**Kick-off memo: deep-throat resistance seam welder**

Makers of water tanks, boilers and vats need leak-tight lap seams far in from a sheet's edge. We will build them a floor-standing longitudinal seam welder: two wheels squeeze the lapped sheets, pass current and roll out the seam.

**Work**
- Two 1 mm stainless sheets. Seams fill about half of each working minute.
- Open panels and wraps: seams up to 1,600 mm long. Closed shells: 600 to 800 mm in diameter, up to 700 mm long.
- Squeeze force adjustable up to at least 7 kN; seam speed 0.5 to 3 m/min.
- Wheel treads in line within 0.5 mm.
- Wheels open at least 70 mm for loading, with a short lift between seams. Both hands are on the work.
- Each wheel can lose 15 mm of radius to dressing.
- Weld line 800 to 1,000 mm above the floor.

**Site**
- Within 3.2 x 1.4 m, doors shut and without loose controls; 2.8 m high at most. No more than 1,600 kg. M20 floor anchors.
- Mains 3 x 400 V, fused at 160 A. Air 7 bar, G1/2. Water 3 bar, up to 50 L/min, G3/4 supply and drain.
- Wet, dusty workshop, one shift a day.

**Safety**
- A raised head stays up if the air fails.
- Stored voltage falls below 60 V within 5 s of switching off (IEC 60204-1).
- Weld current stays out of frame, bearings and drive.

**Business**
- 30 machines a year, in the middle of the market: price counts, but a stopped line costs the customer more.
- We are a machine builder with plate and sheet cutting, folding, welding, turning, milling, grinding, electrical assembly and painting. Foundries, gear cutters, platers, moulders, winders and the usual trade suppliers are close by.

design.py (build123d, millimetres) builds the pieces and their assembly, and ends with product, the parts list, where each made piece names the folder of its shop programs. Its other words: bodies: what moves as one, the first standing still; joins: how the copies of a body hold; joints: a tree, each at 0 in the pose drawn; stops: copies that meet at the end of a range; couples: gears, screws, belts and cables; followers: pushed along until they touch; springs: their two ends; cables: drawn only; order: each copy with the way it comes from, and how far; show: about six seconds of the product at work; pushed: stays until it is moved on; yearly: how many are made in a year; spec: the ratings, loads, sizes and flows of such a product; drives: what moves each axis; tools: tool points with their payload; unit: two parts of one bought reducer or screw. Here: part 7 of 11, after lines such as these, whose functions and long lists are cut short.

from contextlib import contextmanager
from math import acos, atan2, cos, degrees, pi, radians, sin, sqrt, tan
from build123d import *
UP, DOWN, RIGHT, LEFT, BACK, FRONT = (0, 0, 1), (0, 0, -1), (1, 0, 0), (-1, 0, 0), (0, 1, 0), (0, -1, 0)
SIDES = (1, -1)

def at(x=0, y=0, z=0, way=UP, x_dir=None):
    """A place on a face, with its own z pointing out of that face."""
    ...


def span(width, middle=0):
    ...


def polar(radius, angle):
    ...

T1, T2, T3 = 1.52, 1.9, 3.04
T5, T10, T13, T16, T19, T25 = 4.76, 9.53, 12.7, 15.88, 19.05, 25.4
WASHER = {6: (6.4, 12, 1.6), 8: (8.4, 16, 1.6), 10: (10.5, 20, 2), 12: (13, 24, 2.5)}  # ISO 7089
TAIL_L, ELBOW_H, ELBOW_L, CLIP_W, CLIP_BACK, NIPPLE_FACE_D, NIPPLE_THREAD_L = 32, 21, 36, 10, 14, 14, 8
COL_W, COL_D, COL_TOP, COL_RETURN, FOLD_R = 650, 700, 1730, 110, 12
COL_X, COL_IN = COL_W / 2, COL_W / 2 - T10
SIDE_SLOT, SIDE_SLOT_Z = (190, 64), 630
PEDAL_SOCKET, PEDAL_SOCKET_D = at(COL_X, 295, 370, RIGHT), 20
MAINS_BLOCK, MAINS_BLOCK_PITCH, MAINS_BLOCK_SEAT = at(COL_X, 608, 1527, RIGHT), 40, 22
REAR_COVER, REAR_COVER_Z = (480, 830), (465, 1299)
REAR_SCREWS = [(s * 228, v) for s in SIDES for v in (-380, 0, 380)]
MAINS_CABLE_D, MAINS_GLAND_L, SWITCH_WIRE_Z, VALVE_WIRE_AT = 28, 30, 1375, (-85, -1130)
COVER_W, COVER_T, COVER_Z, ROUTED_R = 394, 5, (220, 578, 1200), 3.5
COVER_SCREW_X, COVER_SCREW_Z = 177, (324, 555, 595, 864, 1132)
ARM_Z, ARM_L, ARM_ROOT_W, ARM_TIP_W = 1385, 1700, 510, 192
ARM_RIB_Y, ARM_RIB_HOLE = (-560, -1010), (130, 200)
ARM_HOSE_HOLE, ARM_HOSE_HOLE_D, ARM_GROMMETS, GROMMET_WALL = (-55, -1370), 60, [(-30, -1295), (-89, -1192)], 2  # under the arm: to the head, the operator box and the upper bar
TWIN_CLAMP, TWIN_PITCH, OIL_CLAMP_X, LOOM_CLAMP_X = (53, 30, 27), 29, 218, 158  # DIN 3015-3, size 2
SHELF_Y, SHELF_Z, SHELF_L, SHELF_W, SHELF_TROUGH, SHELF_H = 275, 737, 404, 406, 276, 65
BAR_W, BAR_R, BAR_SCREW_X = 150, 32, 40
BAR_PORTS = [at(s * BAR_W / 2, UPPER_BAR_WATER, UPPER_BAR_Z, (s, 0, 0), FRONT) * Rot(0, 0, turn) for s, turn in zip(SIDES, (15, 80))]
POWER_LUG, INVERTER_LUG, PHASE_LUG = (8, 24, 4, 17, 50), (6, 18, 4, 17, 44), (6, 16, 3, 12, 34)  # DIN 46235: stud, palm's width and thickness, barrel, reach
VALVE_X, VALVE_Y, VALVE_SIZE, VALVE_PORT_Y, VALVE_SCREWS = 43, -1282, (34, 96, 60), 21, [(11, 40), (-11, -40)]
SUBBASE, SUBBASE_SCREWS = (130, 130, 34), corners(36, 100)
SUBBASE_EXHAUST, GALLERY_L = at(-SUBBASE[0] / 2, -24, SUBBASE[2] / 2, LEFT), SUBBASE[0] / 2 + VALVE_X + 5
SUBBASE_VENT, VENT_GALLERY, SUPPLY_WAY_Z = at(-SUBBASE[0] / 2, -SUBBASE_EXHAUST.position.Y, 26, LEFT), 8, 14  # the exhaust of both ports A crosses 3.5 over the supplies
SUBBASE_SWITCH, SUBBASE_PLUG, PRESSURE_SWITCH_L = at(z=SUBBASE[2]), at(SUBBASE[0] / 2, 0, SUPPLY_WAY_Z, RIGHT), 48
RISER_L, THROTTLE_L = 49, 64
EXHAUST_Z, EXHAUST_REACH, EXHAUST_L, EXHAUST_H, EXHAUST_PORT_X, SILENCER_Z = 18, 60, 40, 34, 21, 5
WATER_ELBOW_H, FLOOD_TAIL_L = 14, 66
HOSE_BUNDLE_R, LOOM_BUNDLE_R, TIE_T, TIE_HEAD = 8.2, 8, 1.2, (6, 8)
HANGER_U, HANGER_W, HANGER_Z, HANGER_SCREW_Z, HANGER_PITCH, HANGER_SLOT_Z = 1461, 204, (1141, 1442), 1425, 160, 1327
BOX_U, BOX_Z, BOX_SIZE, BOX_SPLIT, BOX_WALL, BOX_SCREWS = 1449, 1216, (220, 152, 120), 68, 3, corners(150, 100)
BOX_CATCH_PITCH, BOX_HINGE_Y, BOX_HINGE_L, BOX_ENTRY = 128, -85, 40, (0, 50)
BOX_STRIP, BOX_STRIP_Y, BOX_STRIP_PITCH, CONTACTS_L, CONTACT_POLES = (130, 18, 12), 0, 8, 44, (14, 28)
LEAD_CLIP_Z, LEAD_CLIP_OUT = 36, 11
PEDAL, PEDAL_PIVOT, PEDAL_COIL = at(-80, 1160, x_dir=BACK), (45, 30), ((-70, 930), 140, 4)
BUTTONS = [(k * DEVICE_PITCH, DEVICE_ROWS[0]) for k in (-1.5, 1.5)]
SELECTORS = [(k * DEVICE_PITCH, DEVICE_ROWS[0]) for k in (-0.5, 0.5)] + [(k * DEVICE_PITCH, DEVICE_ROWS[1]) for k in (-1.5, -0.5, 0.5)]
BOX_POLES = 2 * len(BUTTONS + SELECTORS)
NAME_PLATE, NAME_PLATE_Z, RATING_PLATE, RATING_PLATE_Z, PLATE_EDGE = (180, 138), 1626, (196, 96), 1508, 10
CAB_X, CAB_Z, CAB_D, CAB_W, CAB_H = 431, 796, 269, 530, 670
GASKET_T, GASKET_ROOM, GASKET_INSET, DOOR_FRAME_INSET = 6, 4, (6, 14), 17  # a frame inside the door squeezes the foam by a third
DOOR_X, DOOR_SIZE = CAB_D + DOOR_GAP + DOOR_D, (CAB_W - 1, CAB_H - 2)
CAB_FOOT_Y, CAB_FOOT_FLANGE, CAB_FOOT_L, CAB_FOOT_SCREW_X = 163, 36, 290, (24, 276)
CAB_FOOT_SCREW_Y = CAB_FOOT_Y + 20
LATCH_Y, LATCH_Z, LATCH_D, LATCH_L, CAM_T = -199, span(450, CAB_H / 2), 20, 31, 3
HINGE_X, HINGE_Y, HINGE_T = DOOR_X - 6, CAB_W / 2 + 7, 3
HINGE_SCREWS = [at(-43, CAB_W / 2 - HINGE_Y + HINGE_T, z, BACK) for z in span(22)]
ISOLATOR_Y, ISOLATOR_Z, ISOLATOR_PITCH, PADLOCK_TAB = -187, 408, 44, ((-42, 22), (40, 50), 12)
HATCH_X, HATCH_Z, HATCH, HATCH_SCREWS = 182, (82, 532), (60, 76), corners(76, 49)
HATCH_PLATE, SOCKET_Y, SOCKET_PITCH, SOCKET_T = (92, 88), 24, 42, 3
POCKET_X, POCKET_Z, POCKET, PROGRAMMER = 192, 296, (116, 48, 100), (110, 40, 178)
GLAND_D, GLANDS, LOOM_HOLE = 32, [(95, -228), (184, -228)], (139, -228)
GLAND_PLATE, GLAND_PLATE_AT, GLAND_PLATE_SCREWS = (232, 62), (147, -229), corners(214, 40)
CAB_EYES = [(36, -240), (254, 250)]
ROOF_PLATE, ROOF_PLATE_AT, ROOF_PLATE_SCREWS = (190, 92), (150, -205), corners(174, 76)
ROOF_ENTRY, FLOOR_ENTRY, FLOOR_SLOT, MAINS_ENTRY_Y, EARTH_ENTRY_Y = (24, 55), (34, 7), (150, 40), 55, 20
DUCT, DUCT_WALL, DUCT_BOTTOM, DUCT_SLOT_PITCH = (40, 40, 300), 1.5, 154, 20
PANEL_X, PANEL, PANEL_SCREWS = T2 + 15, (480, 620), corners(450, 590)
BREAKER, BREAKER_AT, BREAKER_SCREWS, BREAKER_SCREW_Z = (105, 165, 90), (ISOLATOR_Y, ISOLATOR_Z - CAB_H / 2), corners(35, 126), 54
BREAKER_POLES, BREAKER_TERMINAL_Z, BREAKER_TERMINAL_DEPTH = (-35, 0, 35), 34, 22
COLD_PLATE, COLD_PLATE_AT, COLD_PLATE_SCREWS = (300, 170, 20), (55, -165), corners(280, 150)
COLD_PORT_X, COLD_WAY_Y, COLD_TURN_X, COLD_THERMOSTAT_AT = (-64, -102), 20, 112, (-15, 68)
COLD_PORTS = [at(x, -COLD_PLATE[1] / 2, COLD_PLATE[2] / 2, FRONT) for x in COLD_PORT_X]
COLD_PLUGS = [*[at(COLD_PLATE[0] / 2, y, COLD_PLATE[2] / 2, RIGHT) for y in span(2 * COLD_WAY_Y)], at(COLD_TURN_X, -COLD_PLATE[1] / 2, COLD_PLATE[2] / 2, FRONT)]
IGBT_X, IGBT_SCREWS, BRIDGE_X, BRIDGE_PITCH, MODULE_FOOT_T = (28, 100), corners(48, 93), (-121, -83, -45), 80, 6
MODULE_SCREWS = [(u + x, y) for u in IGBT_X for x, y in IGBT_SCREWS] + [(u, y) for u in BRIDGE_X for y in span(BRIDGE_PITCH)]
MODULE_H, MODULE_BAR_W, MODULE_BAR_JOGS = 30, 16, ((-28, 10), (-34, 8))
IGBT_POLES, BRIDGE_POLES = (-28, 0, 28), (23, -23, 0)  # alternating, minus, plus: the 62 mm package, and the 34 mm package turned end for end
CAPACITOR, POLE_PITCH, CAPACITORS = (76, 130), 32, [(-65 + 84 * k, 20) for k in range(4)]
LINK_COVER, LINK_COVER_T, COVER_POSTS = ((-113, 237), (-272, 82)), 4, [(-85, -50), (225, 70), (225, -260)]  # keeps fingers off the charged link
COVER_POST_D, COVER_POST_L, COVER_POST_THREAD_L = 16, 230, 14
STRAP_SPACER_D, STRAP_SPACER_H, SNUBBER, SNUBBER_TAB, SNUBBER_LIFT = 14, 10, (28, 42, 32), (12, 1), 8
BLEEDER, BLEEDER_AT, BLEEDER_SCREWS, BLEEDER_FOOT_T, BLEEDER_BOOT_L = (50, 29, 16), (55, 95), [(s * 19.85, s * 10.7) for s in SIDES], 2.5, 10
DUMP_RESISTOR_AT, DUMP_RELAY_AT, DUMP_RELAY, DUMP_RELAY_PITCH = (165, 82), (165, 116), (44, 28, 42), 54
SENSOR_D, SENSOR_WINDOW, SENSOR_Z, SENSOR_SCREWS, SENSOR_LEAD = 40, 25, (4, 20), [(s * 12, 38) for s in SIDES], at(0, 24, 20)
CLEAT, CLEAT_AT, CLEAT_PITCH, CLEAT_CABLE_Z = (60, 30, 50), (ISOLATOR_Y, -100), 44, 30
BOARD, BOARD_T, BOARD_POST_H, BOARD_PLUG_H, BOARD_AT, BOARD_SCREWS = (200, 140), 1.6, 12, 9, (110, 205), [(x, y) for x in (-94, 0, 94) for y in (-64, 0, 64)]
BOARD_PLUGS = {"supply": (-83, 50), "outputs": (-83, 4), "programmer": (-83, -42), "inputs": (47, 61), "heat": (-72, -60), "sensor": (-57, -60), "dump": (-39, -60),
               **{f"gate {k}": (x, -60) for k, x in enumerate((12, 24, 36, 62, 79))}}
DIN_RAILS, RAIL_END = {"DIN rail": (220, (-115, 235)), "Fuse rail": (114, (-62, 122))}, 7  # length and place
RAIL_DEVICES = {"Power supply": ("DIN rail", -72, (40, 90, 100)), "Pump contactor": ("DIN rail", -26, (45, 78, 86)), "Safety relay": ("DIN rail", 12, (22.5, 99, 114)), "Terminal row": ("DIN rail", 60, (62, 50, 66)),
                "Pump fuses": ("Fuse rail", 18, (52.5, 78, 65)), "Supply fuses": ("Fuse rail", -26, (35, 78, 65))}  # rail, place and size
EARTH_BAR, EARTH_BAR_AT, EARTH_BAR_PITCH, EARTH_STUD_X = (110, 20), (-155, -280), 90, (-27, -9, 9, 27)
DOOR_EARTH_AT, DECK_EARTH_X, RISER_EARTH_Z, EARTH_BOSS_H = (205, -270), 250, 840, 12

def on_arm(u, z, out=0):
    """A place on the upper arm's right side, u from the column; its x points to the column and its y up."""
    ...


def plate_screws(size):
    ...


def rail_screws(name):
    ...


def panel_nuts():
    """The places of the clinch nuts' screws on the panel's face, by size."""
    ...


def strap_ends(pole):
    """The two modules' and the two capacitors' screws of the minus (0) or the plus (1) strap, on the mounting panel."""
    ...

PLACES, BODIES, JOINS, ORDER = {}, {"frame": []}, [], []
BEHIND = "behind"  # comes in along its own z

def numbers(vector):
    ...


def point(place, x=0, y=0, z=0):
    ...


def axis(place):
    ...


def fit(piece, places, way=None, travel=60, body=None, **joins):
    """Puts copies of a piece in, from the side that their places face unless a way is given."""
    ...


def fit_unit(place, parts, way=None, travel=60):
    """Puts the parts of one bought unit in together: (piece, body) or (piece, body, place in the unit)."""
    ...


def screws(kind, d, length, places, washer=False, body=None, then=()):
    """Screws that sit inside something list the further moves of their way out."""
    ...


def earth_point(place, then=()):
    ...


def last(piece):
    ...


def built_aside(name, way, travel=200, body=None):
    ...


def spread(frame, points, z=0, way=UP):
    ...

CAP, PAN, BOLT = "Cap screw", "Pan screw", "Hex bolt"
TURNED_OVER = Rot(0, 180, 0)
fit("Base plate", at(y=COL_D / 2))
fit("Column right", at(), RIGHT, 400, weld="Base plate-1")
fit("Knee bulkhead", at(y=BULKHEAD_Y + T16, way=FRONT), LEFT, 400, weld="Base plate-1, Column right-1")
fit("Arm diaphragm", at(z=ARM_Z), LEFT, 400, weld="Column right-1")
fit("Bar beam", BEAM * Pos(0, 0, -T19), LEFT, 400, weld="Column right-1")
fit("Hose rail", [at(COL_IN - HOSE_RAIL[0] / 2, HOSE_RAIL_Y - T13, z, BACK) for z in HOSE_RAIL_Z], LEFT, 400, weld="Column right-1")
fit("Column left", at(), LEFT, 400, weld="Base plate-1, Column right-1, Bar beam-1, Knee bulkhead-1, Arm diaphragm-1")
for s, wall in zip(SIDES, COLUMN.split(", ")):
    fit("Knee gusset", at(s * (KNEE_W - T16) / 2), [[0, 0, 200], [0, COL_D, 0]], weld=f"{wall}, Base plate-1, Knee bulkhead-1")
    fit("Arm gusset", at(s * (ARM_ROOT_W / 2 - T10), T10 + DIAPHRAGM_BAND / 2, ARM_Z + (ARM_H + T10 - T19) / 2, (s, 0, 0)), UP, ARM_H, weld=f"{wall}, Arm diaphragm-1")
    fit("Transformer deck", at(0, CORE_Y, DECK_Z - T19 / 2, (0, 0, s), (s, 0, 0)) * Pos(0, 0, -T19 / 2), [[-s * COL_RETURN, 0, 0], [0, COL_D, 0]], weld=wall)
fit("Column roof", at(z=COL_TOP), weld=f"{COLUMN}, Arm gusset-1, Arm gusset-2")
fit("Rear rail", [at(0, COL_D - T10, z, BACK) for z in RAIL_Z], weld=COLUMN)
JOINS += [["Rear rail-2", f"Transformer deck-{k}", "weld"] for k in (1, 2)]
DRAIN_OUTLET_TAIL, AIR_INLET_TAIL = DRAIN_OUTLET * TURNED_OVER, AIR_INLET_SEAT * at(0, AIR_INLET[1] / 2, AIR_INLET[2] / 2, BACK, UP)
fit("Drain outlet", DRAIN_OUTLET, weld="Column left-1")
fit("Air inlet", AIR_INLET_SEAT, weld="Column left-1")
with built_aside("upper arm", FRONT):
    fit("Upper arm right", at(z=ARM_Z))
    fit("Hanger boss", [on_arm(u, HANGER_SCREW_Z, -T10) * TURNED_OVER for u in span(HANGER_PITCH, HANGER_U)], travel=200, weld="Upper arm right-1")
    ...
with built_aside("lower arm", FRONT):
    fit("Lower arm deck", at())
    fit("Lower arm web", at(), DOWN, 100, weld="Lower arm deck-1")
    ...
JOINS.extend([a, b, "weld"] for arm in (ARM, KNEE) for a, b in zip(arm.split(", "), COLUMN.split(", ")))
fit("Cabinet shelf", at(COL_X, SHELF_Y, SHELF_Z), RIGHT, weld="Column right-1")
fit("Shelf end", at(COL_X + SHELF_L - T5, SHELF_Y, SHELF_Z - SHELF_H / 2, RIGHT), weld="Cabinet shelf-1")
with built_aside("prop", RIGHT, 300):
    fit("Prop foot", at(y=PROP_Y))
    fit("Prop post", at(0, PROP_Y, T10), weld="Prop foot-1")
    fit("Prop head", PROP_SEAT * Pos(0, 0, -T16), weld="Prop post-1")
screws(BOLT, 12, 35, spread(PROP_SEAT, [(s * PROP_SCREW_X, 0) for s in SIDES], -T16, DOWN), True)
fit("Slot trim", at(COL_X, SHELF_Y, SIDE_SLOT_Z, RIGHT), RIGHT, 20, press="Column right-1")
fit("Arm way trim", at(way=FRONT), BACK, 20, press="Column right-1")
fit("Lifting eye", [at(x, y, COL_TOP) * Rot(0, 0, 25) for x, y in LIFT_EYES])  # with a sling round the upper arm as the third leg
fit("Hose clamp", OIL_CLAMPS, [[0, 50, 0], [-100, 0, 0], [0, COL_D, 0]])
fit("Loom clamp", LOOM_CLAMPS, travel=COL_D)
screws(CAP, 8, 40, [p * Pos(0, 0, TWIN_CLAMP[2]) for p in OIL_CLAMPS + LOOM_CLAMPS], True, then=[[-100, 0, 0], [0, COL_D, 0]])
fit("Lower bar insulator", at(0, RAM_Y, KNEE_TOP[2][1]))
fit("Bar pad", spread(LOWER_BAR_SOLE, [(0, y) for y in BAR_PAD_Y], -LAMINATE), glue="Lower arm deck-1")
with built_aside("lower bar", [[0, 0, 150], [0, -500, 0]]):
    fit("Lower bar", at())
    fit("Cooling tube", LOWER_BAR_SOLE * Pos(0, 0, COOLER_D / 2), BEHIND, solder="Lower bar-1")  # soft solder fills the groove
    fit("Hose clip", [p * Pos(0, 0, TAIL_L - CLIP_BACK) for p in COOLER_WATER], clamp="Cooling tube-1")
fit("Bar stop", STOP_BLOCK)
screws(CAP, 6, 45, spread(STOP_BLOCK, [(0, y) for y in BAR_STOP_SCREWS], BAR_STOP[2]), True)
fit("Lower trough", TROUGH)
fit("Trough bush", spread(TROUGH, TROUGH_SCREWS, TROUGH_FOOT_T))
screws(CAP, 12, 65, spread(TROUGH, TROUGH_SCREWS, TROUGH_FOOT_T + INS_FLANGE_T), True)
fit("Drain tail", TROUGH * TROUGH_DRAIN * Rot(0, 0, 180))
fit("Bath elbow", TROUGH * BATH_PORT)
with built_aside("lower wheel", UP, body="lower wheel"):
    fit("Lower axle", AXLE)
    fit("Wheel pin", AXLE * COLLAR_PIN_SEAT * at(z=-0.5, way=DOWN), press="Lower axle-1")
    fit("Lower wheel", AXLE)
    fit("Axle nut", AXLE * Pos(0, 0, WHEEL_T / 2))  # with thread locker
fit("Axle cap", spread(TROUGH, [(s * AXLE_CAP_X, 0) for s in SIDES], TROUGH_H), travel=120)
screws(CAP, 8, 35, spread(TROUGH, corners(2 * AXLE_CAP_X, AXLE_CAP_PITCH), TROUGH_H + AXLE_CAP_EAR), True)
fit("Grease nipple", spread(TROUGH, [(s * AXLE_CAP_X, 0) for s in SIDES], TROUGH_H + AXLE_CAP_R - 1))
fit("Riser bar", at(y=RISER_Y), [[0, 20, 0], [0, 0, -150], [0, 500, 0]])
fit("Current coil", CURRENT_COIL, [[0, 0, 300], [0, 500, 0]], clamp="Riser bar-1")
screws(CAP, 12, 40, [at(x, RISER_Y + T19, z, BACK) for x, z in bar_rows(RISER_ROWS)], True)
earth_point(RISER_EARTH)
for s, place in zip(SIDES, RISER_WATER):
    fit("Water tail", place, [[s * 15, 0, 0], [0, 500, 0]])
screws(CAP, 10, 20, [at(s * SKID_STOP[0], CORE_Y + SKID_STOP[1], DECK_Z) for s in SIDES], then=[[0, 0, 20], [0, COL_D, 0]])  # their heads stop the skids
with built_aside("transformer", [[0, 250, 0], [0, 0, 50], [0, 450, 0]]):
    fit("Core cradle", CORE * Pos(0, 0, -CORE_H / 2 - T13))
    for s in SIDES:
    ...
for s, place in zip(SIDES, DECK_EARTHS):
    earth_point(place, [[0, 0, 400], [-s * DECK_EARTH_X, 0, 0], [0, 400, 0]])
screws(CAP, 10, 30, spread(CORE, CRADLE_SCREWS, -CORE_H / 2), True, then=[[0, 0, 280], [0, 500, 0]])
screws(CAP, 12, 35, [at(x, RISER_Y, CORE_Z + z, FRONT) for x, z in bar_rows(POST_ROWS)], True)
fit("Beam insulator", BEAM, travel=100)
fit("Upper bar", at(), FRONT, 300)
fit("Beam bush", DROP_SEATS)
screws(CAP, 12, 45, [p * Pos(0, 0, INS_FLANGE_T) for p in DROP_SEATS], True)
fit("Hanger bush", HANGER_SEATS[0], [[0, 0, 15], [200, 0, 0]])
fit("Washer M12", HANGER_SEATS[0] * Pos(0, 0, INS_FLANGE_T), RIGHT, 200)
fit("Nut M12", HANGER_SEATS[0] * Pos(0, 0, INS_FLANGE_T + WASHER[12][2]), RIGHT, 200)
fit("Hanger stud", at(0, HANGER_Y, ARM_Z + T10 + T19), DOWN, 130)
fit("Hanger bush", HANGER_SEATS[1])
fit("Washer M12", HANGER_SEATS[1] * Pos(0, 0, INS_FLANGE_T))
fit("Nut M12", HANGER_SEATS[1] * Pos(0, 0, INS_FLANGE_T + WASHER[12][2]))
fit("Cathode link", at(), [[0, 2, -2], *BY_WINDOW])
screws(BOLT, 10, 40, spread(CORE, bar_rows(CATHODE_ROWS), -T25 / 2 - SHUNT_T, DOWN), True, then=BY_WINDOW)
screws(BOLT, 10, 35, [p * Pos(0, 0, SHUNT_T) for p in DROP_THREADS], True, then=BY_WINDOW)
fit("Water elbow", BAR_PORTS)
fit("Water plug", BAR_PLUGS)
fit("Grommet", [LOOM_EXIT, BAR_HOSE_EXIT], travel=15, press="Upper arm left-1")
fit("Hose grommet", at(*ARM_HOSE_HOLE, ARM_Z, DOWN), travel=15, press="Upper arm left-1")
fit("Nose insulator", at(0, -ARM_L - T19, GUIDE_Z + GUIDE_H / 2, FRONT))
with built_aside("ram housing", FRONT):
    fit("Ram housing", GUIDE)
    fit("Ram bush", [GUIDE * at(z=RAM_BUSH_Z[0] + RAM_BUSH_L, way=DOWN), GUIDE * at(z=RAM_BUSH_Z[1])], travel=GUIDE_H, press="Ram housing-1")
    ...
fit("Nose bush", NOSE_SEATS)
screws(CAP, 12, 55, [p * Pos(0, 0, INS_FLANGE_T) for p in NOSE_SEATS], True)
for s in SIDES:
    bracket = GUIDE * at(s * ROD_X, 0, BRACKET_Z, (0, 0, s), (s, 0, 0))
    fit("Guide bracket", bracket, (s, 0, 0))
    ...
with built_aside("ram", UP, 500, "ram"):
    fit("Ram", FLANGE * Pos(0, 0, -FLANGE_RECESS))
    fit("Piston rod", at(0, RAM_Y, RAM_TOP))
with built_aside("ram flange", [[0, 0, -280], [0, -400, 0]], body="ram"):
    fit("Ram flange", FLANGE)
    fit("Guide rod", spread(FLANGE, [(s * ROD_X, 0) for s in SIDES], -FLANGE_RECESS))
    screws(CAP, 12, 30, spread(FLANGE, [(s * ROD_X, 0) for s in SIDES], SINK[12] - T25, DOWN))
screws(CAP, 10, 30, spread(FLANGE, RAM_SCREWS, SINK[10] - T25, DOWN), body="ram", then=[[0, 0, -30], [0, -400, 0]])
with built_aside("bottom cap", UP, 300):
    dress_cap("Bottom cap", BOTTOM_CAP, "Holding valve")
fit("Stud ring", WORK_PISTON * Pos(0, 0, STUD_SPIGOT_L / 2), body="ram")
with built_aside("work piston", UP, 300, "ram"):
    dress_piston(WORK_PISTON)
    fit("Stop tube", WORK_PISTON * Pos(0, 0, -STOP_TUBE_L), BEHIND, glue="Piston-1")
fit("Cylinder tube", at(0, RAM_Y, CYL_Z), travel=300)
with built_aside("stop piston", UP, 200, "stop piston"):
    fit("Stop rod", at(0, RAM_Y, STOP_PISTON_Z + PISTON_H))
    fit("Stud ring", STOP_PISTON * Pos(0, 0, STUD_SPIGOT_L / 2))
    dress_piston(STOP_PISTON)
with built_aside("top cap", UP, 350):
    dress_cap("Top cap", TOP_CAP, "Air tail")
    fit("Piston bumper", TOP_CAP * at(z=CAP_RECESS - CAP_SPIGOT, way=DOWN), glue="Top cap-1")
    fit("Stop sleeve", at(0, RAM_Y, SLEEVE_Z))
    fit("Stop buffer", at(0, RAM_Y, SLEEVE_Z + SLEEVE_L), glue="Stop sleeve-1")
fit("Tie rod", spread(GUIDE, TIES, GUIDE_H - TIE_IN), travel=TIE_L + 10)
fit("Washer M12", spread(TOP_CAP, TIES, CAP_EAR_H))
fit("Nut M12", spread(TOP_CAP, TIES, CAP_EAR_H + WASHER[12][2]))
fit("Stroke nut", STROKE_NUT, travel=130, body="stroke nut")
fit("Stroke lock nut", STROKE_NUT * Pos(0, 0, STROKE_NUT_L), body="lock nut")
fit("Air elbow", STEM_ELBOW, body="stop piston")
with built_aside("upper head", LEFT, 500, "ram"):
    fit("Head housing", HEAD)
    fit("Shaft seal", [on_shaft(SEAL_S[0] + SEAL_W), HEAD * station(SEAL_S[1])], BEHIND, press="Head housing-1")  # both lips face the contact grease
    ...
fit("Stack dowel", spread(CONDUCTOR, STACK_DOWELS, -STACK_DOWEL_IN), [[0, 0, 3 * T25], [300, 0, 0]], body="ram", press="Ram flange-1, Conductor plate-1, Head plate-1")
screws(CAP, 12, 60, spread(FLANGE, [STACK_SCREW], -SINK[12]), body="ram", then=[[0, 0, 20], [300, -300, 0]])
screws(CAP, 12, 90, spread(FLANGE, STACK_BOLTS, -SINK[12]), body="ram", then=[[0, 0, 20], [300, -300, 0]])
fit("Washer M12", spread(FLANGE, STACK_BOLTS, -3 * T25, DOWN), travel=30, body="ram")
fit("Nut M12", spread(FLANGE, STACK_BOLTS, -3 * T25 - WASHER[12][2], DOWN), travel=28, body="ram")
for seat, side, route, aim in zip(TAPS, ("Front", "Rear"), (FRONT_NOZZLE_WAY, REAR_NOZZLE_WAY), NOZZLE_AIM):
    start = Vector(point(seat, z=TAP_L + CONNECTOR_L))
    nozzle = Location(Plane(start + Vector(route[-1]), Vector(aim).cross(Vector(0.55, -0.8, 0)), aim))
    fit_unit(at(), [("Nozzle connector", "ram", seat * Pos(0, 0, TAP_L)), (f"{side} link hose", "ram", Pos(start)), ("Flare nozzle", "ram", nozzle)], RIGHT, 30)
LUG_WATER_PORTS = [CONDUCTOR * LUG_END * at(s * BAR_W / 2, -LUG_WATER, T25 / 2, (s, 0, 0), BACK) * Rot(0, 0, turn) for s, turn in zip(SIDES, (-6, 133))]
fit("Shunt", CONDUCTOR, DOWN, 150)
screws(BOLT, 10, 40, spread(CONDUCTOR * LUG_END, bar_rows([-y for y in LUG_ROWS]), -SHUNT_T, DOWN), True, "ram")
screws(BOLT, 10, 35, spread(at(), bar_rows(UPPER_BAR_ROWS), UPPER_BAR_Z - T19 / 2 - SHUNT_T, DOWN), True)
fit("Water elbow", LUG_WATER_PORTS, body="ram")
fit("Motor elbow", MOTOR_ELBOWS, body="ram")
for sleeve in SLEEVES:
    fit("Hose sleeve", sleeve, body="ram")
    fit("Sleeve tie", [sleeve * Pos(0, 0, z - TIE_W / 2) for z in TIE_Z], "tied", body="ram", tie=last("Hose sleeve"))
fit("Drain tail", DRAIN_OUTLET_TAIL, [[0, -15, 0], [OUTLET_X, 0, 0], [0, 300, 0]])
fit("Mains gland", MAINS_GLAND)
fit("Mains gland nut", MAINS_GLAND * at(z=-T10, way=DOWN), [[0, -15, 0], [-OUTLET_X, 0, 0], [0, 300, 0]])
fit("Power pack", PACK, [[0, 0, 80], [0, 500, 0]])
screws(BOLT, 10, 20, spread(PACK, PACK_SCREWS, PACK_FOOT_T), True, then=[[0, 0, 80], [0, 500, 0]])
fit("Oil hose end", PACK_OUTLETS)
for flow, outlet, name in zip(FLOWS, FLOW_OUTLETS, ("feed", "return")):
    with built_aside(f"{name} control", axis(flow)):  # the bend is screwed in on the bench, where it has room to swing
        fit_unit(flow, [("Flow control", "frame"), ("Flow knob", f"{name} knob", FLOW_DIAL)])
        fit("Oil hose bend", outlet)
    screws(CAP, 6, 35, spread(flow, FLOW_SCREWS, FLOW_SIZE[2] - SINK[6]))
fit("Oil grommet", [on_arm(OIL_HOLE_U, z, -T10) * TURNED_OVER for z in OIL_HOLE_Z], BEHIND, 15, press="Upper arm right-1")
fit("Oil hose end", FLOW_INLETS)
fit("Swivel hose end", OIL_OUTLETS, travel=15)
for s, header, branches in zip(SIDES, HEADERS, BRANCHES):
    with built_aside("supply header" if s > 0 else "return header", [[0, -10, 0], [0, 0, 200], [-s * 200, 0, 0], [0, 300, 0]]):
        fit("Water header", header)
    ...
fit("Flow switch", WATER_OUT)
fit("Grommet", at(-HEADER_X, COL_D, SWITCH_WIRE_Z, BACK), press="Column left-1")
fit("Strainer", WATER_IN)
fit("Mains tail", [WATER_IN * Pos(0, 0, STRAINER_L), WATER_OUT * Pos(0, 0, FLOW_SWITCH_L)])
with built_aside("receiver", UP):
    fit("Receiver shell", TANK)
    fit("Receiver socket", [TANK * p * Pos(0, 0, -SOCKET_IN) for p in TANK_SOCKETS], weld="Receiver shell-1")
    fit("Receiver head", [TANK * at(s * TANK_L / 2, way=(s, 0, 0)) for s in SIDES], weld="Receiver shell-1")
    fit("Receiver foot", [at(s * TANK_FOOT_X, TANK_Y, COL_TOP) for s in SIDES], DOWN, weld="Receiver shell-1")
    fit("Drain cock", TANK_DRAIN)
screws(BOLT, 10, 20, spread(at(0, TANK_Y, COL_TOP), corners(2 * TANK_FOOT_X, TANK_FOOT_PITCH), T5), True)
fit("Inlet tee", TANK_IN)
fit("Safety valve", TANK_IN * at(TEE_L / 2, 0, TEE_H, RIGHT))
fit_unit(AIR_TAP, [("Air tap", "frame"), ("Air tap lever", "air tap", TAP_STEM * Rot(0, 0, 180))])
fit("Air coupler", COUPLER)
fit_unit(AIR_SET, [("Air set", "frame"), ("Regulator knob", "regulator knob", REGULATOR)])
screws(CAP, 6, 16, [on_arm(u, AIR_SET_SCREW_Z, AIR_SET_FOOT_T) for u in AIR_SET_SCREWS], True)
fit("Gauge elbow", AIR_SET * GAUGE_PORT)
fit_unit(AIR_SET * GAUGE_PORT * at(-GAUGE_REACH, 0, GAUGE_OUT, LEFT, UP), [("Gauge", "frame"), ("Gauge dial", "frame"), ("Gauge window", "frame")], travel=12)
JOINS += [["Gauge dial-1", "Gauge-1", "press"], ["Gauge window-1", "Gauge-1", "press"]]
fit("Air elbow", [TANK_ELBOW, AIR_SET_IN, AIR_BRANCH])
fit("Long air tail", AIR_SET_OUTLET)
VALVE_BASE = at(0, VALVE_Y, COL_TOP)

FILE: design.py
WELD_VALVE, STOP_VALVE = VALVES = [VALVE_BASE * Pos(s * VALVE_X, 0, SUBBASE[2]) for s in SIDES]
VALVE_INLETS = [VALVE_BASE * at(s * VALVE_X, SUBBASE[1] / 2, SUPPLY_WAY_Z, BACK, LEFT) for s in SIDES]
INLET_BEND = VALVE_INLETS[0] * Rot(0, 0, 160)
PORT_A, PORT_B = [at(0, s * VALVE_PORT_Y, VALVE_SIZE[2]) for s in SIDES]
EXHAUST = WELD_VALVE * PORT_B * Rot(0, 0, -90) * Pos(EXHAUST_REACH, 0, EXHAUST_Z)
EXHAUST_BEND, THROTTLE_TAIL = EXHAUST * at(EXHAUST_PORT_X, 0, -EXHAUST_H / 2, DOWN), WELD_VALVE * PORT_A * Pos(0, 0, RISER_L + THROTTLE_L) * Rot(0, 0, 180)
with built_aside("valve base", UP):  # its fittings are screwed in on the bench, where the bend has room to swing
    fit("Valve base", VALVE_BASE)
    fit("Air bend", INLET_BEND)
    fit("Air tail", VALVE_INLETS[1])
    fit("Silencer", VALVE_BASE * SUBBASE_EXHAUST)
    fit("Small silencer", VALVE_BASE * SUBBASE_VENT)
    fit("Pressure switch", VALVE_BASE * SUBBASE_SWITCH)
    fit("Taper plug", VALVE_BASE * SUBBASE_PLUG)
screws(CAP, 6, 45, spread(VALVE_BASE, SUBBASE_SCREWS, SUBBASE[2]))
fit("Air tail", AIR_INLET_TAIL)
for valve in VALVES:
    fit_unit(valve, [("Air valve", "frame"), ("Air valve cap", "frame"), ("Air valve coil", "frame")])
    screws(CAP, 4, 70, spread(valve, VALVE_SCREWS, VALVE_SIZE[2]))
fit("Port plug", STOP_VALVE * PORT_B)
fit("Exhaust elbow", WELD_VALVE * PORT_B * Rot(0, 0, -90))
fit("Quick exhaust", EXHAUST, FRONT)
fit("Silencer", EXHAUST * at(EXHAUST_L, 0, SILENCER_Z, RIGHT))
fit("Grommet", at(*VALVE_WIRE_AT, COL_TOP), press="Upper arm left-1")
fit("Air bend", EXHAUST_BEND, [[0, 0, -12], [60, 0, 0]])
WELD_RISER = WELD_VALVE * PORT_A * Rot(0, 0, -140)
fit("Port riser", WELD_RISER)
fit("Speed controller", WELD_VALVE * PORT_A * Pos(0, 0, RISER_L))
fit("Air tail", [THROTTLE_TAIL, STOP_VALVE * PORT_A])

# Operator box, plates and pedal
BOX = on_arm(BOX_U, BOX_Z, T10)
fit("Box hanger", on_arm(HANGER_U, BOX_Z))
screws(CAP, 12, 35, [on_arm(u, HANGER_SCREW_Z, T10) for u in span(HANGER_PITCH, HANGER_U)], True)
BOX_GLAND = BOX * at(*BOX_ENTRY, -T10, DOWN)
fit("Box gland", BOX_GLAND, travel=15)
fit("Operator box", BOX)
screws(PAN, 5, 10, spread(BOX, BOX_SCREWS, BOX_WALL))
fit("Box terminals", BOX * Pos(0, BOX_STRIP_Y, BOX_WALL), travel=100, glue="Operator box-1")
LEAD_CLIP = BOX * at(0, BOX_WALL - BOX_SIZE[1] / 2, LEAD_CLIP_Z, BACK)
fit("Lead clip", LEAD_CLIP, axis(BOX), 100, glue="Operator box-1")
SELECTOR_PLACES, (STOP_BUTTON, START_BUTTON) = spread(BOX, SELECTORS, BOX_SIZE[2]), spread(BOX, BUTTONS, BOX_SIZE[2])
SELECTOR_NAMES = ["weld selector", "stroke selector", "pump selector", "direction selector", "mode selector"]
LID_PINS = [BOX * at(s * (BOX_CATCH_PITCH - BOX_HINGE_L) / 2, BOX_HINGE_Y, BOX_SPLIT, (s, 0, 0)) for s in SIDES]
with built_aside("box lid", axis(BOX), body="box lid"):
    fit("Operator lid", BOX)
    for place, name in zip(SELECTOR_PLACES, SELECTOR_NAMES):
        fit_unit(place, [("Selector bezel", None), ("Selector knob", name, Rot(0, 0, 45))])
    fit_unit(STOP_BUTTON, [("Stop bezel", None), ("Stop button", "stop button")])
    fit_unit(START_BUTTON, [("Start bezel", None), ("Start button", "start button")])
    for piece, points in (("Selector contacts", SELECTORS), ("Stop contacts", BUTTONS[:1]), ("Start contacts", BUTTONS[1:])):
        fit(piece, spread(BOX, points, BOX_SIZE[2] - BOX_WALL, DOWN))
fit("Lid pin", LID_PINS)
for piece, size, z in (("Name plate", NAME_PLATE, NAME_PLATE_Z), ("Rating plate", RATING_PLATE, RATING_PLATE_Z)):
    fit(piece, on_arm(HANGER_U, z))
    screws(PAN, 3, 6, spread(on_arm(HANGER_U, z), plate_screws(size), T1))
fit("Pedal socket", PEDAL_SOCKET)
fit_unit(PEDAL, [("Pedal", "frame"), ("Pedal treadle", "pedal", Pos(0, *PEDAL_PIVOT))])
fit("Grommet", MAINS_BLOCK * at(z=-T10, way=DOWN), [[-100, 0, 0], [-100, 0, -100], [0, COL_D, 0]], press="Column right-1")
fit("Mains block", MAINS_BLOCK)
screws(CAP, 5, 30, spread(MAINS_BLOCK, [(x, 0) for x in span(MAINS_BLOCK_PITCH)], MAINS_BLOCK_SEAT))

# Inverter cabinet: its shell is TIG welded
CABINET = at(CAB_X, SHELF_Y, CAB_Z)
PANEL_FACE, DOOR = [CABINET * at(x, 0, CAB_H / 2, RIGHT) for x in (PANEL_X + T3, DOOR_X)]
COLD, BREAKER_SEAT, BLEEDER_SEAT, CLEAT_SEAT, EARTH_SEAT = [PANEL_FACE * Pos(*p) for p in (COLD_PLATE_AT, BREAKER_AT, BLEEDER_AT, CLEAT_AT, EARTH_BAR_AT)]
DUMP_RESISTOR_SEAT, DUMP_RELAY_SEAT, PRIMARY_SENSOR = PANEL_FACE * Pos(*DUMP_RESISTOR_AT), PANEL_FACE * Pos(*DUMP_RELAY_AT), CABINET * Pos(*GLANDS[1], T2)
RAILS = {name: PANEL_FACE * Pos(*centre) for name, (_, centre) in DIN_RAILS.items()}
COLD_WATER, COLD_THERMOSTAT = [COLD * p for p in COLD_PORTS], COLD * at(*COLD_THERMOSTAT_AT, COLD_PLATE[2])
WIRING_DUCT = CABINET * Pos(LOOM_HOLE[0], T2 + (DUCT[1] - CAB_W) / 2, DUCT_BOTTOM)
LATCHES, ISOLATOR = spread(DOOR, [(LATCH_Y, z - CAB_H / 2) for z in LATCH_Z]), DOOR * Pos(*BREAKER_AT)
HINGES = [CABINET * Pos(HINGE_X, HINGE_Y, z) for z in LATCH_Z]
HATCHES = [CABINET * at(HATCH_X, -CAB_W / 2, z, FRONT) for z in HATCH_Z]
HANDSET = CABINET * Pos(POCKET_X, (PROGRAMMER[1] - CAB_W) / 2 - POCKET[1] + 2 * T1, POCKET_Z + T1)
CAB_PLUG, HANDSET_PLUG = HATCHES[0] * Pos(0, SOCKET_Y, -T2), HANDSET * Pos(0, 0, PROGRAMMER[2])
EARTH_STUDS, DOOR_EARTH = [EARTH_SEAT * at(x, 0, T10, x_dir=BACK) for x in EARTH_STUD_X], DOOR * at(*DOOR_EARTH_AT, -T2 - EARTH_BOSS_H, DOWN, LEFT)
SHELL = "Cabinet back-1, Cabinet floor-1, Cabinet roof-1"

with built_aside("cabinet", RIGHT, 400):
    fit("Cabinet back", CABINET)
    fit("Panel post", spread(PANEL_FACE, PANEL_SCREWS, T2 - PANEL_X - T3), weld="Cabinet back-1")
    with built_aside("cabinet floor", RIGHT):
        fit("Cabinet floor", CABINET, weld="Cabinet back-1")
        fit("Clinch nut M4", spread(CABINET * Pos(*GLAND_PLATE_AT), GLAND_PLATE_SCREWS, T2), press="Cabinet floor-1")
        fit("Clinch nut M4", spread(PRIMARY_SENSOR, SENSOR_SCREWS, -T2, DOWN), press="Cabinet floor-1")
    with built_aside("cabinet roof", RIGHT):
        fit("Cabinet roof", CABINET * Pos(0, 0, CAB_H), weld="Cabinet back-1")
        fit("Clinch nut M4", spread(CABINET * Pos(*ROOF_PLATE_AT), ROOF_PLATE_SCREWS, CAB_H - T2, DOWN), press="Cabinet roof-1")
    fit("Cabinet front side", CABINET, FRONT, weld=SHELL)
    with built_aside("hinge side", BACK):
        fit("Cabinet rear side", CABINET, weld=SHELL)
        fit("Clinch nut M4", [hinge * p * at(z=-HINGE_T - T2, way=DOWN) for hinge in HINGES for p in HINGE_SCREWS], press="Cabinet rear side-1")
    fit("Cabinet foot", [CABINET * at(sum(CAB_FOOT_SCREW_X) / 2, x_dir=(s, 0, 0)) for s in SIDES], DOWN, weld="Cabinet floor-1")
    fit("Programmer pocket", CABINET * Pos(POCKET_X, -CAB_W / 2, POCKET_Z), FRONT, weld="Cabinet front side-1")
    fit("Cabinet eye", [p * Rot(0, 0, turn) for p, turn in zip(spread(CABINET, CAB_EYES, CAB_H), (70, 25))])
    for x, y in CAB_EYES:
        fit("Nut M8", CABINET * at(x, y, CAB_H - T2, DOWN), [[0, 0, -40], [0, -y, 0], [400, 0, 0]])
    with built_aside("inverter", RIGHT, 400):
        fit("Mounting panel", PANEL_FACE)
        for d, places in panel_nuts().items():
            fit(f"Clinch nut M{d}", [PANEL_FACE * p * at(z=-T3, way=DOWN) for p in places], press="Mounting panel-1")
        for place in spread(PANEL_FACE, CAPACITORS):
            fit_unit(place, [("Capacitor", None), ("Capacitor lid", None), *[("Capacitor terminal", None, Pos(0, y, CAPACITOR[1])) for y in span(POLE_PITCH)]])
        fit("Nut M12", spread(PANEL_FACE, CAPACITORS, -T3, DOWN))
        fit("Link bar", spread(PANEL_FACE, [((CAPACITORS[0][0] + CAPACITORS[-1][0]) / 2, y) for y in span(POLE_PITCH, CAPACITORS[0][1])], CAPACITOR[1]))
        fit("Cold plate", COLD)
        screws(CAP, 6, 30, spread(COLD, COLD_PLATE_SCREWS, COLD_PLATE[2]))
        fit("Water tail", COLD_WATER)
        fit("Water plug", [COLD * p for p in COLD_PLUGS])
        fit("Thermostat", COLD_THERMOSTAT)
        fit("IGBT module", spread(COLD, [(x, 0) for x in IGBT_X], COLD_PLATE[2]))
        fit("Bridge module", spread(COLD, [(x, 0) for x in BRIDGE_X], COLD_PLATE[2]))
        screws(CAP, 6, 16, spread(COLD, MODULE_SCREWS, COLD_PLATE[2] + MODULE_FOOT_T))
        MODULE_TOP = COLD * Pos(0, 0, COLD_PLATE[2] + MODULE_H)
        for pole, bar in enumerate(("Module bar", "Plus module bar")):
            fit(bar, MODULE_TOP)
            screws(PAN, 6, 12, spread(MODULE_TOP, [(x, BRIDGE_POLES[1 + pole]) for x in BRIDGE_X], T3))
            screws(PAN, 5, 10, spread(PANEL_FACE, [(x, span(POLE_PITCH, y)[1 - pole]) for x, y in CAPACITORS[:-2]], CAPACITOR[1] + T3))
        (MINUS_FEET, MINUS_HEADS), (PLUS_FEET, PLUS_HEADS) = [[[PANEL_FACE * p for p in ends] for ends in strap_ends(pole)] for pole in (0, 1)]
        fit("Plus strap", PANEL_FACE)
        screws(CAP, 5, 16, PLUS_HEADS)
        fit("Strap spacer", PLUS_FEET + [p * Pos(0, 0, -T3 - STRAP_SPACER_H) for p in MINUS_FEET + MINUS_HEADS])
        fit("Minus strap", PANEL_FACE)
        screws(CAP, 5, 25, MINUS_HEADS)
        fit("Snubber", MINUS_FEET)
        screws(CAP, 6, 30, [p * Pos(0, y, SNUBBER_TAB[1]) for p in MINUS_FEET for y in IGBT_POLES[1:]])
        for piece, size, row, poles, way in (("Phase lug", PHASE_LUG, BRIDGE_X, BRIDGE_POLES, BACK), ("Inverter lug", INVERTER_LUG, IGBT_X, IGBT_POLES, FRONT)):
            fit(piece, [MODULE_TOP * at(x, poles[0], x_dir=way) for x in row])
            screws(CAP, 6, 16, [p * Pos(0, 0, size[2]) for p in PLACES[piece]], True)
        fit("Bleeder", BLEEDER_SEAT)
        screws(PAN, 3, 6, spread(BLEEDER_SEAT, BLEEDER_SCREWS, BLEEDER_FOOT_T))
        fit("Dump resistor", DUMP_RESISTOR_SEAT)
        fit("Dump relay", DUMP_RELAY_SEAT)
        screws(PAN, 3, 6, spread(DUMP_RESISTOR_SEAT, BLEEDER_SCREWS, BLEEDER_FOOT_T) + spread(DUMP_RELAY_SEAT, [(x, 0) for x in span(DUMP_RELAY_PITCH)], BLEEDER_FOOT_T))
        fit("Mains cleat", CLEAT_SEAT)
        screws(CAP, 6, 60, spread(CLEAT_SEAT, [(x, 0) for x in span(CLEAT_PITCH)], CLEAT[2]))
        fit_unit(BREAKER_SEAT, [("Breaker", "frame"), ("Breaker shaft", "breaker shaft", Pos(0, 0, BREAKER[2]))])
        screws(CAP, 4, 60, spread(BREAKER_SEAT, BREAKER_SCREWS, BREAKER_SCREW_Z))
        fit("Board post", spread(PANEL_FACE * Pos(*BOARD_AT), BOARD_SCREWS))
        fit("Control board", PANEL_FACE * Pos(*BOARD_AT, BOARD_POST_H))
        screws(PAN, 3, 6, spread(PANEL_FACE * Pos(*BOARD_AT), BOARD_SCREWS, BOARD_POST_H + BOARD_T))
        fit("Earth bar", EARTH_SEAT)
        screws(CAP, 6, 20, spread(EARTH_SEAT, [(x, 0) for x in span(EARTH_BAR_PITCH)], T10))
        for stud in EARTH_STUDS:
            earth_point(stud)
        for rail, place in RAILS.items():
            fit(rail, place)
            screws(PAN, 4, 8, spread(place, rail_screws(rail), 1))
        for piece, (rail, x, _) in RAIL_DEVICES.items():
            fit(piece, RAILS[rail] * Pos(x, 0), snap=f"{rail}-1")
        fit("Cover post", spread(PANEL_FACE, COVER_POSTS))
        screws(PAN, 6, 16, spread(PANEL_FACE, COVER_POSTS, -T3, DOWN), True)
    screws(CAP, 8, 16, spread(PANEL_FACE, PANEL_SCREWS), True)
    for hatch, piece in zip(HATCHES, ("Socket hatch", "Blank hatch")):
        with built_aside(piece.lower(), [[0, 30, 0], [300, 0, 0]]):
            fit(piece, hatch * Pos(0, 0, -T2 - T3))
            fit("Clinch nut M4", spread(hatch, HATCH_SCREWS, -T2 - T3, DOWN), press=f"{piece}-1")
        screws(PAN, 4, 8, spread(hatch, HATCH_SCREWS))
    SOCKET = HATCHES[0] * Pos(0, SOCKET_Y, -T2 - T3) * TURNED_OVER
    fit("Programmer socket", SOCKET)
    screws(PAN, 3, 6, spread(SOCKET, [(x, 0) for x in span(SOCKET_PITCH)], SOCKET_T), then=[[0, 60, 0], [300, 0, 0]])
    fit("Gland plate", CABINET * Pos(*GLAND_PLATE_AT, -T5), [[0, 0, -2], [0, -100, 0]])
    screws(PAN, 4, 10, spread(CABINET * Pos(*GLAND_PLATE_AT), GLAND_PLATE_SCREWS, -T5, DOWN))
    fit("Cable gland", spread(CABINET, GLANDS, -T5, DOWN))
    fit("Cable gland", CABINET * at(*LOOM_HOLE), [[0, 0, 35], [0, 40, 0], [300, 0, 0]])
    fit("Primary sensor", PRIMARY_SENSOR, [[0, 0, 35], [0, 40, 0], [300, 0, 0]])
    screws(PAN, 4, 10, spread(PRIMARY_SENSOR, SENSOR_SCREWS, SENSOR_Z[0]), then=[[0, 0, 30], [300, 0, 0]])
    fit("Entry seal", CABINET * at(*FLOOR_ENTRY, 0, DOWN, BACK), press="Cabinet floor-1")
    fit("Wiring duct", WIRING_DUCT, [[0, 25, 0], [300, 0, 0]], glue="Cabinet front side-1")
    ROOF_GLAND = CABINET * at(*ROOF_ENTRY, CAB_H)
    fit("Conduit gland", ROOF_GLAND)
    fit("Conduit gland nut", ROOF_GLAND * at(z=-T2, way=DOWN), [[0, 0, -10], [60, 0, 0], [0, 0, -20], [300, 0, 0]])
    fit("Roof plate", CABINET * Pos(*ROOF_PLATE_AT, CAB_H))
    screws(PAN, 4, 8, spread(CABINET * Pos(*ROOF_PLATE_AT), ROOF_PLATE_SCREWS, CAB_H + T3))
    fit("Link cover", PANEL_FACE * Pos(0, 0, COVER_POST_L))
    screws(PAN, 6, 16, spread(PANEL_FACE, COVER_POSTS, COVER_POST_L + LINK_COVER_T), True)
    fit("Door gasket", CABINET * at(CAB_D, 0, CAB_H / 2, RIGHT), glue="Cabinet front side-1, Cabinet rear side-1")
    with built_aside("door", [[0, 14, 0], [200, 0, 0]], body="door"):
        fit("Cabinet door", DOOR)
        fit("Door frame", CABINET * at(CAB_D + GASKET_ROOM, 0, CAB_H / 2, RIGHT), BEHIND, weld="Cabinet door-1")
        fit("Earth boss", DOOR * at(*DOOR_EARTH_AT, -T2, DOWN), weld="Cabinet door-1")
        for hinge in HINGES:
            fit_unit(hinge, [("Hinge leaf", "frame"), ("Hinge knuckle", "door")], BACK)
            JOINS.append([last("Hinge knuckle"), "Cabinet door-1", "weld"])
        earth_point(DOOR_EARTH)
        fit_unit(ISOLATOR, [("Isolator base", "door"), ("Isolator handle", "isolator")])
        screws(PAN, 5, 10, spread(ISOLATOR, [(0, y) for y in span(ISOLATOR_PITCH)], -T2, DOWN))
        for latch, name in zip(LATCHES, ("lower latch", "upper latch")):
            fit_unit(latch, [("Latch body", "door"), ("Latch barrel", name)])
            fit("Latch nut", latch * at(z=-T2, way=DOWN))
            fit("Latch cam", latch * at(z=-LATCH_L, way=DOWN), body=name)
            screws(PAN, 5, 10, [latch * at(z=-LATCH_L - CAM_T, way=DOWN)], body=name)
    screws(PAN, 4, 8, [hinge * p for hinge in HINGES for p in HINGE_SCREWS])
screws(BOLT, 8, 16, spread(at(CAB_X, SHELF_Y, SHELF_Z), [(x, s * CAB_FOOT_SCREW_Y) for x in CAB_FOOT_SCREW_X for s in SIDES], T3), True)
HANDSET_FACE = at(0, 1 - PROGRAMMER[1] / 2, PROGRAMMER[2] - 43, FRONT)
fit_unit(HANDSET, [("Programmer", "frame"), ("Programmer bezel", "frame", HANDSET_FACE), ("Programmer display", "frame", HANDSET_FACE * Pos(0, -10))], travel=120)
JOINS.append(["Programmer-1", "Programmer pocket-1", "rests"])
fit("Straight plug", HANDSET_PLUG, press="Programmer-1")
fit("Angled plug", CAB_PLUG, press="Programmer socket-1")

# Covers
fit("Lower throat cover", at(y=-COVER_T / 2), [[0, 0, 200], [0, -200, 0]])
for s in SIDES:
    seats, aside = [at(s * COVER_SCREW_X, -COVER_T, z, FRONT) for z in COVER_SCREW_Z], [[0, -100, 0], [s * COL_W, 0, 0]]
    fit("Upper throat cover", at(y=-COVER_T / 2, x_dir=(s, 0, 0)), [[s * BAR_W, 0, 0], *aside])
    fit("Cover washer", seats, aside)
    screws(PAN, 6, 16, [p * Pos(0, 0, WASHER[6][2]) for p in seats], then=aside)
for z in REAR_COVER_Z:
    fit("Rear cover", at(0, COL_D, z, BACK))
    screws(PAN, 6, 12, spread(at(0, COL_D, z, BACK), REAR_SCREWS, T3))


# ---------------------------------------------------------------- hoses and cables
BLACK_HOSE, RED_HOSE, GREEN_HOSE, CLEAR_HOSE, AMBER_HOSE = [f"{colour} rubber hose" for colour in ("black", "#c4202c", "#14873c", "#8d7a62", "#a8803c")]
BLACK_CABLE, GREY_CABLE, RED_WIRE, BLUE_WIRE, EARTH_WIRE = "black plastic", "#4e5260 plastic", "red plastic", "blue plastic", "green plastic"


def leave(place, reach=TAIL_L, body="frame"):
    return [body, point(place, z=reach), axis(place)]


def arrive(place, reach=TAIL_L, body="frame"):
    return [body, point(place, z=reach), numbers(-place.z_axis.direction)]


def in_mouth(tail, reach=TAIL_L):
    return point(tail, z=reach - 3)


def spout(elbow, height=ELBOW_H):
    return elbow * at(ELBOW_L - TAIL_L, 0, height, RIGHT)


def via(x, y, z, way=None, body="frame"):
    return [body, numbers((x, y, z)), way and numbers(Vector(way).normalized())]


def by_arm(u, z, out, way=None):
    return via(*point(on_arm(u, z, out)), way)


def line(d, finish, *stations):
    """Where a station gives no direction, the line runs evenly from the one before to the one after."""
    through = [list(s) if isinstance(s, list) else via(*s) for s in stations]
    for before, here, after in zip(through, through[1:], through[2:]):
        a, b = Vector(here[1]) - Vector(before[1]), Vector(after[1]) - Vector(here[1])
        here[2] = here[2] or numbers((a / a.dot(a) + b / b.dot(b)).normalized())
    return {"d": d, "finish": finish, "through": through}

def in_arm(x, z):
    """A lane from the column through the duct and both ribs."""
    return [via(x, 0, z, FRONT), via(x, ARM_RIB_Y[1], z, FRONT)]


def abreast(offset, *stations):
    """One strand of a bundle: it keeps its offset from the bundle's middle round every bend."""
    offset, before, strand = Vector(offset), Vector(DOWN), []
    for body, middle, way in stations:
        way = Vector(way).normalized()
        offset -= (before + way) * (offset.dot(way) / (1 + before.dot(way)))
        strand.append(via(*(Vector(middle) + offset), tuple(way), body))
        before = way
    return strand


def to_head(k):
    """One of the three hoses that run along the arm and drop to the head."""
    return abreast(polar(HOSE_BUNDLE_R, 75 - 120 * k), *HEAD_HOSE_WAY)


def round_bundle(middle, strand):
    return at(*middle[1], middle[2], tuple(Vector(strand[1]) - Vector(middle[1])))


def through_clamps(clamps, side, way, x=0, y=0):
    """Up or down the column, in one bore of each twin clamp."""
    return [via(*point(clamp, side * TWIN_PITCH / 2 + x, s * TWIN_CLAMP[1] / 2, TWIN_CLAMP[2] / 2 + y), way) for clamp, s in zip(clamps, SIDES)][::way[2]]


def side_slot(y, z, way):
    return via(COL_X - T10 / 2, SHELF_Y + y, SIDE_SLOT_Z + z, way)


def floor_slot(y):
    return via(CAB_X + FLOOR_ENTRY[0], SHELF_Y + y, CAB_Z, UP)


def rail_pole(device, x, side, tier=22):
    """A terminal on the upper (1) or lower (-1) face of a device on its rail."""
    rail, middle, (_, height, _) = RAIL_DEVICES[device]
    return RAILS[rail] * at(middle + x, side * height / 2, tier, (0, side, 0))


def box_pole(k, side):
    """A terminal on the upper (1) or lower (-1) face of the strip in the operator box."""
    return BOX * at((k - (BOX_POLES - 1) / 2) * BOX_STRIP_PITCH, BOX_STRIP_Y + side * BOX_STRIP[1] / 2, BOX_WALL + BOX_STRIP[2] / 2, (0, side, 0))


def board_plug(name):
    return PANEL_FACE * Pos(*BOARD_AT) * at(*BOARD_PLUGS[name], BOARD_POST_H + BOARD_T + BOARD_PLUG_H)


def breaker_pole(x, side, tier=BREAKER_TERMINAL_Z):
    return BREAKER_SEAT * at(x, side * (BREAKER[1] / 2 - BREAKER_TERMINAL_DEPTH), tier, (0, side, 0))


def lug_end(earth):
    return earth * at(27, 0, 4.2, RIGHT)


def link_tap(x, side):
    """On the capacitors' upper, minus bar (1) or their lower, plus bar (-1)."""
    return PANEL_FACE * at(x, CAPACITORS[0][1] + side * POLE_PITCH / 2, CAPACITOR[1] + T3)


def wire(d, finish, start, end, *between, body="frame"):
    return line(d, finish, leave(start, 0), *between, arrive(end, 0, body))


def coiled(middle, radius, turns, d):
    """On the floor, each turn on the one before."""
    return [via(*(Vector(middle) + Vector(*polar(radius, 90 * k), (d + 1) * (0.5 + k / 4))), (*polar(1, 90 * k + 90), 0)) for k in range(4 * turns + 1)]


def over_panel(x, y, z):
    return via(*point(PANEL_FACE, x, y, z))


def in_loom(k):
    """Down the wiring duct, out through the gland plate and into the column: the first cable in the middle, and eight leads round it."""
    return abreast(polar(LOOM_BUNDLE_R * (k > 0), 180 + 40 * k), *LOOM_WAY)


def from_terminals(k):
    return [leave(rail_pole("Terminal row", 6 * k - 23, -1, 38) if k else rail_pole("Terminal row", 4, -1, 24), 0), *in_loom(k)]


INTO_COLUMN = (-1, 0.25, 0.2)
HEAD_HOSE_WAY = [via(-20, 0, 1520, (-0.2, -1, 0.3)), via(-10, ARM_RIB_Y[0], 1565, (0.2, -1, 0)), via(50, ARM_RIB_Y[1], 1565, FRONT),
                 via(*ARM_HOSE_HOLE, ARM_Z + T10 / 2, (-0.9, -0.2, -1)), via(-95, -1380, 1342, (-0.9, -0.3, -1))]
LOOM_WAY = [via(525, 215, 1298, (1, -0.3, 0)), via(597, 95, 1320, (-0.2, -1, 0.1)), *[via(*point(WIRING_DUCT, z=z), DOWN) for z in (DUCT[2], 0)],
            *[via(*point(CABINET, *LOOM_HOLE, z), DOWN) for z in (30, -10)], via(550, 45, 713, (-0.2, 0.1, -1)), via(500, 145, 608, (-0.5, 1, -0.2)), side_slot(8, 12, INTO_COLUMN)]
fit("Hose tie", round_bundle(HEAD_HOSE_WAY[-1], to_head(0)[-1]), "tied")
fit("Loom tie", [round_bundle(middle, strand) for middle, strand in zip(LOOM_WAY[-3:-1], in_loom(6)[-3:-1])], "tied")
BAR_SPOUTS, LUG_SPOUTS = [[spout(p, WATER_ELBOW_H) for p in elbows] for elbows in (BAR_PORTS, LUG_WATER_PORTS)]
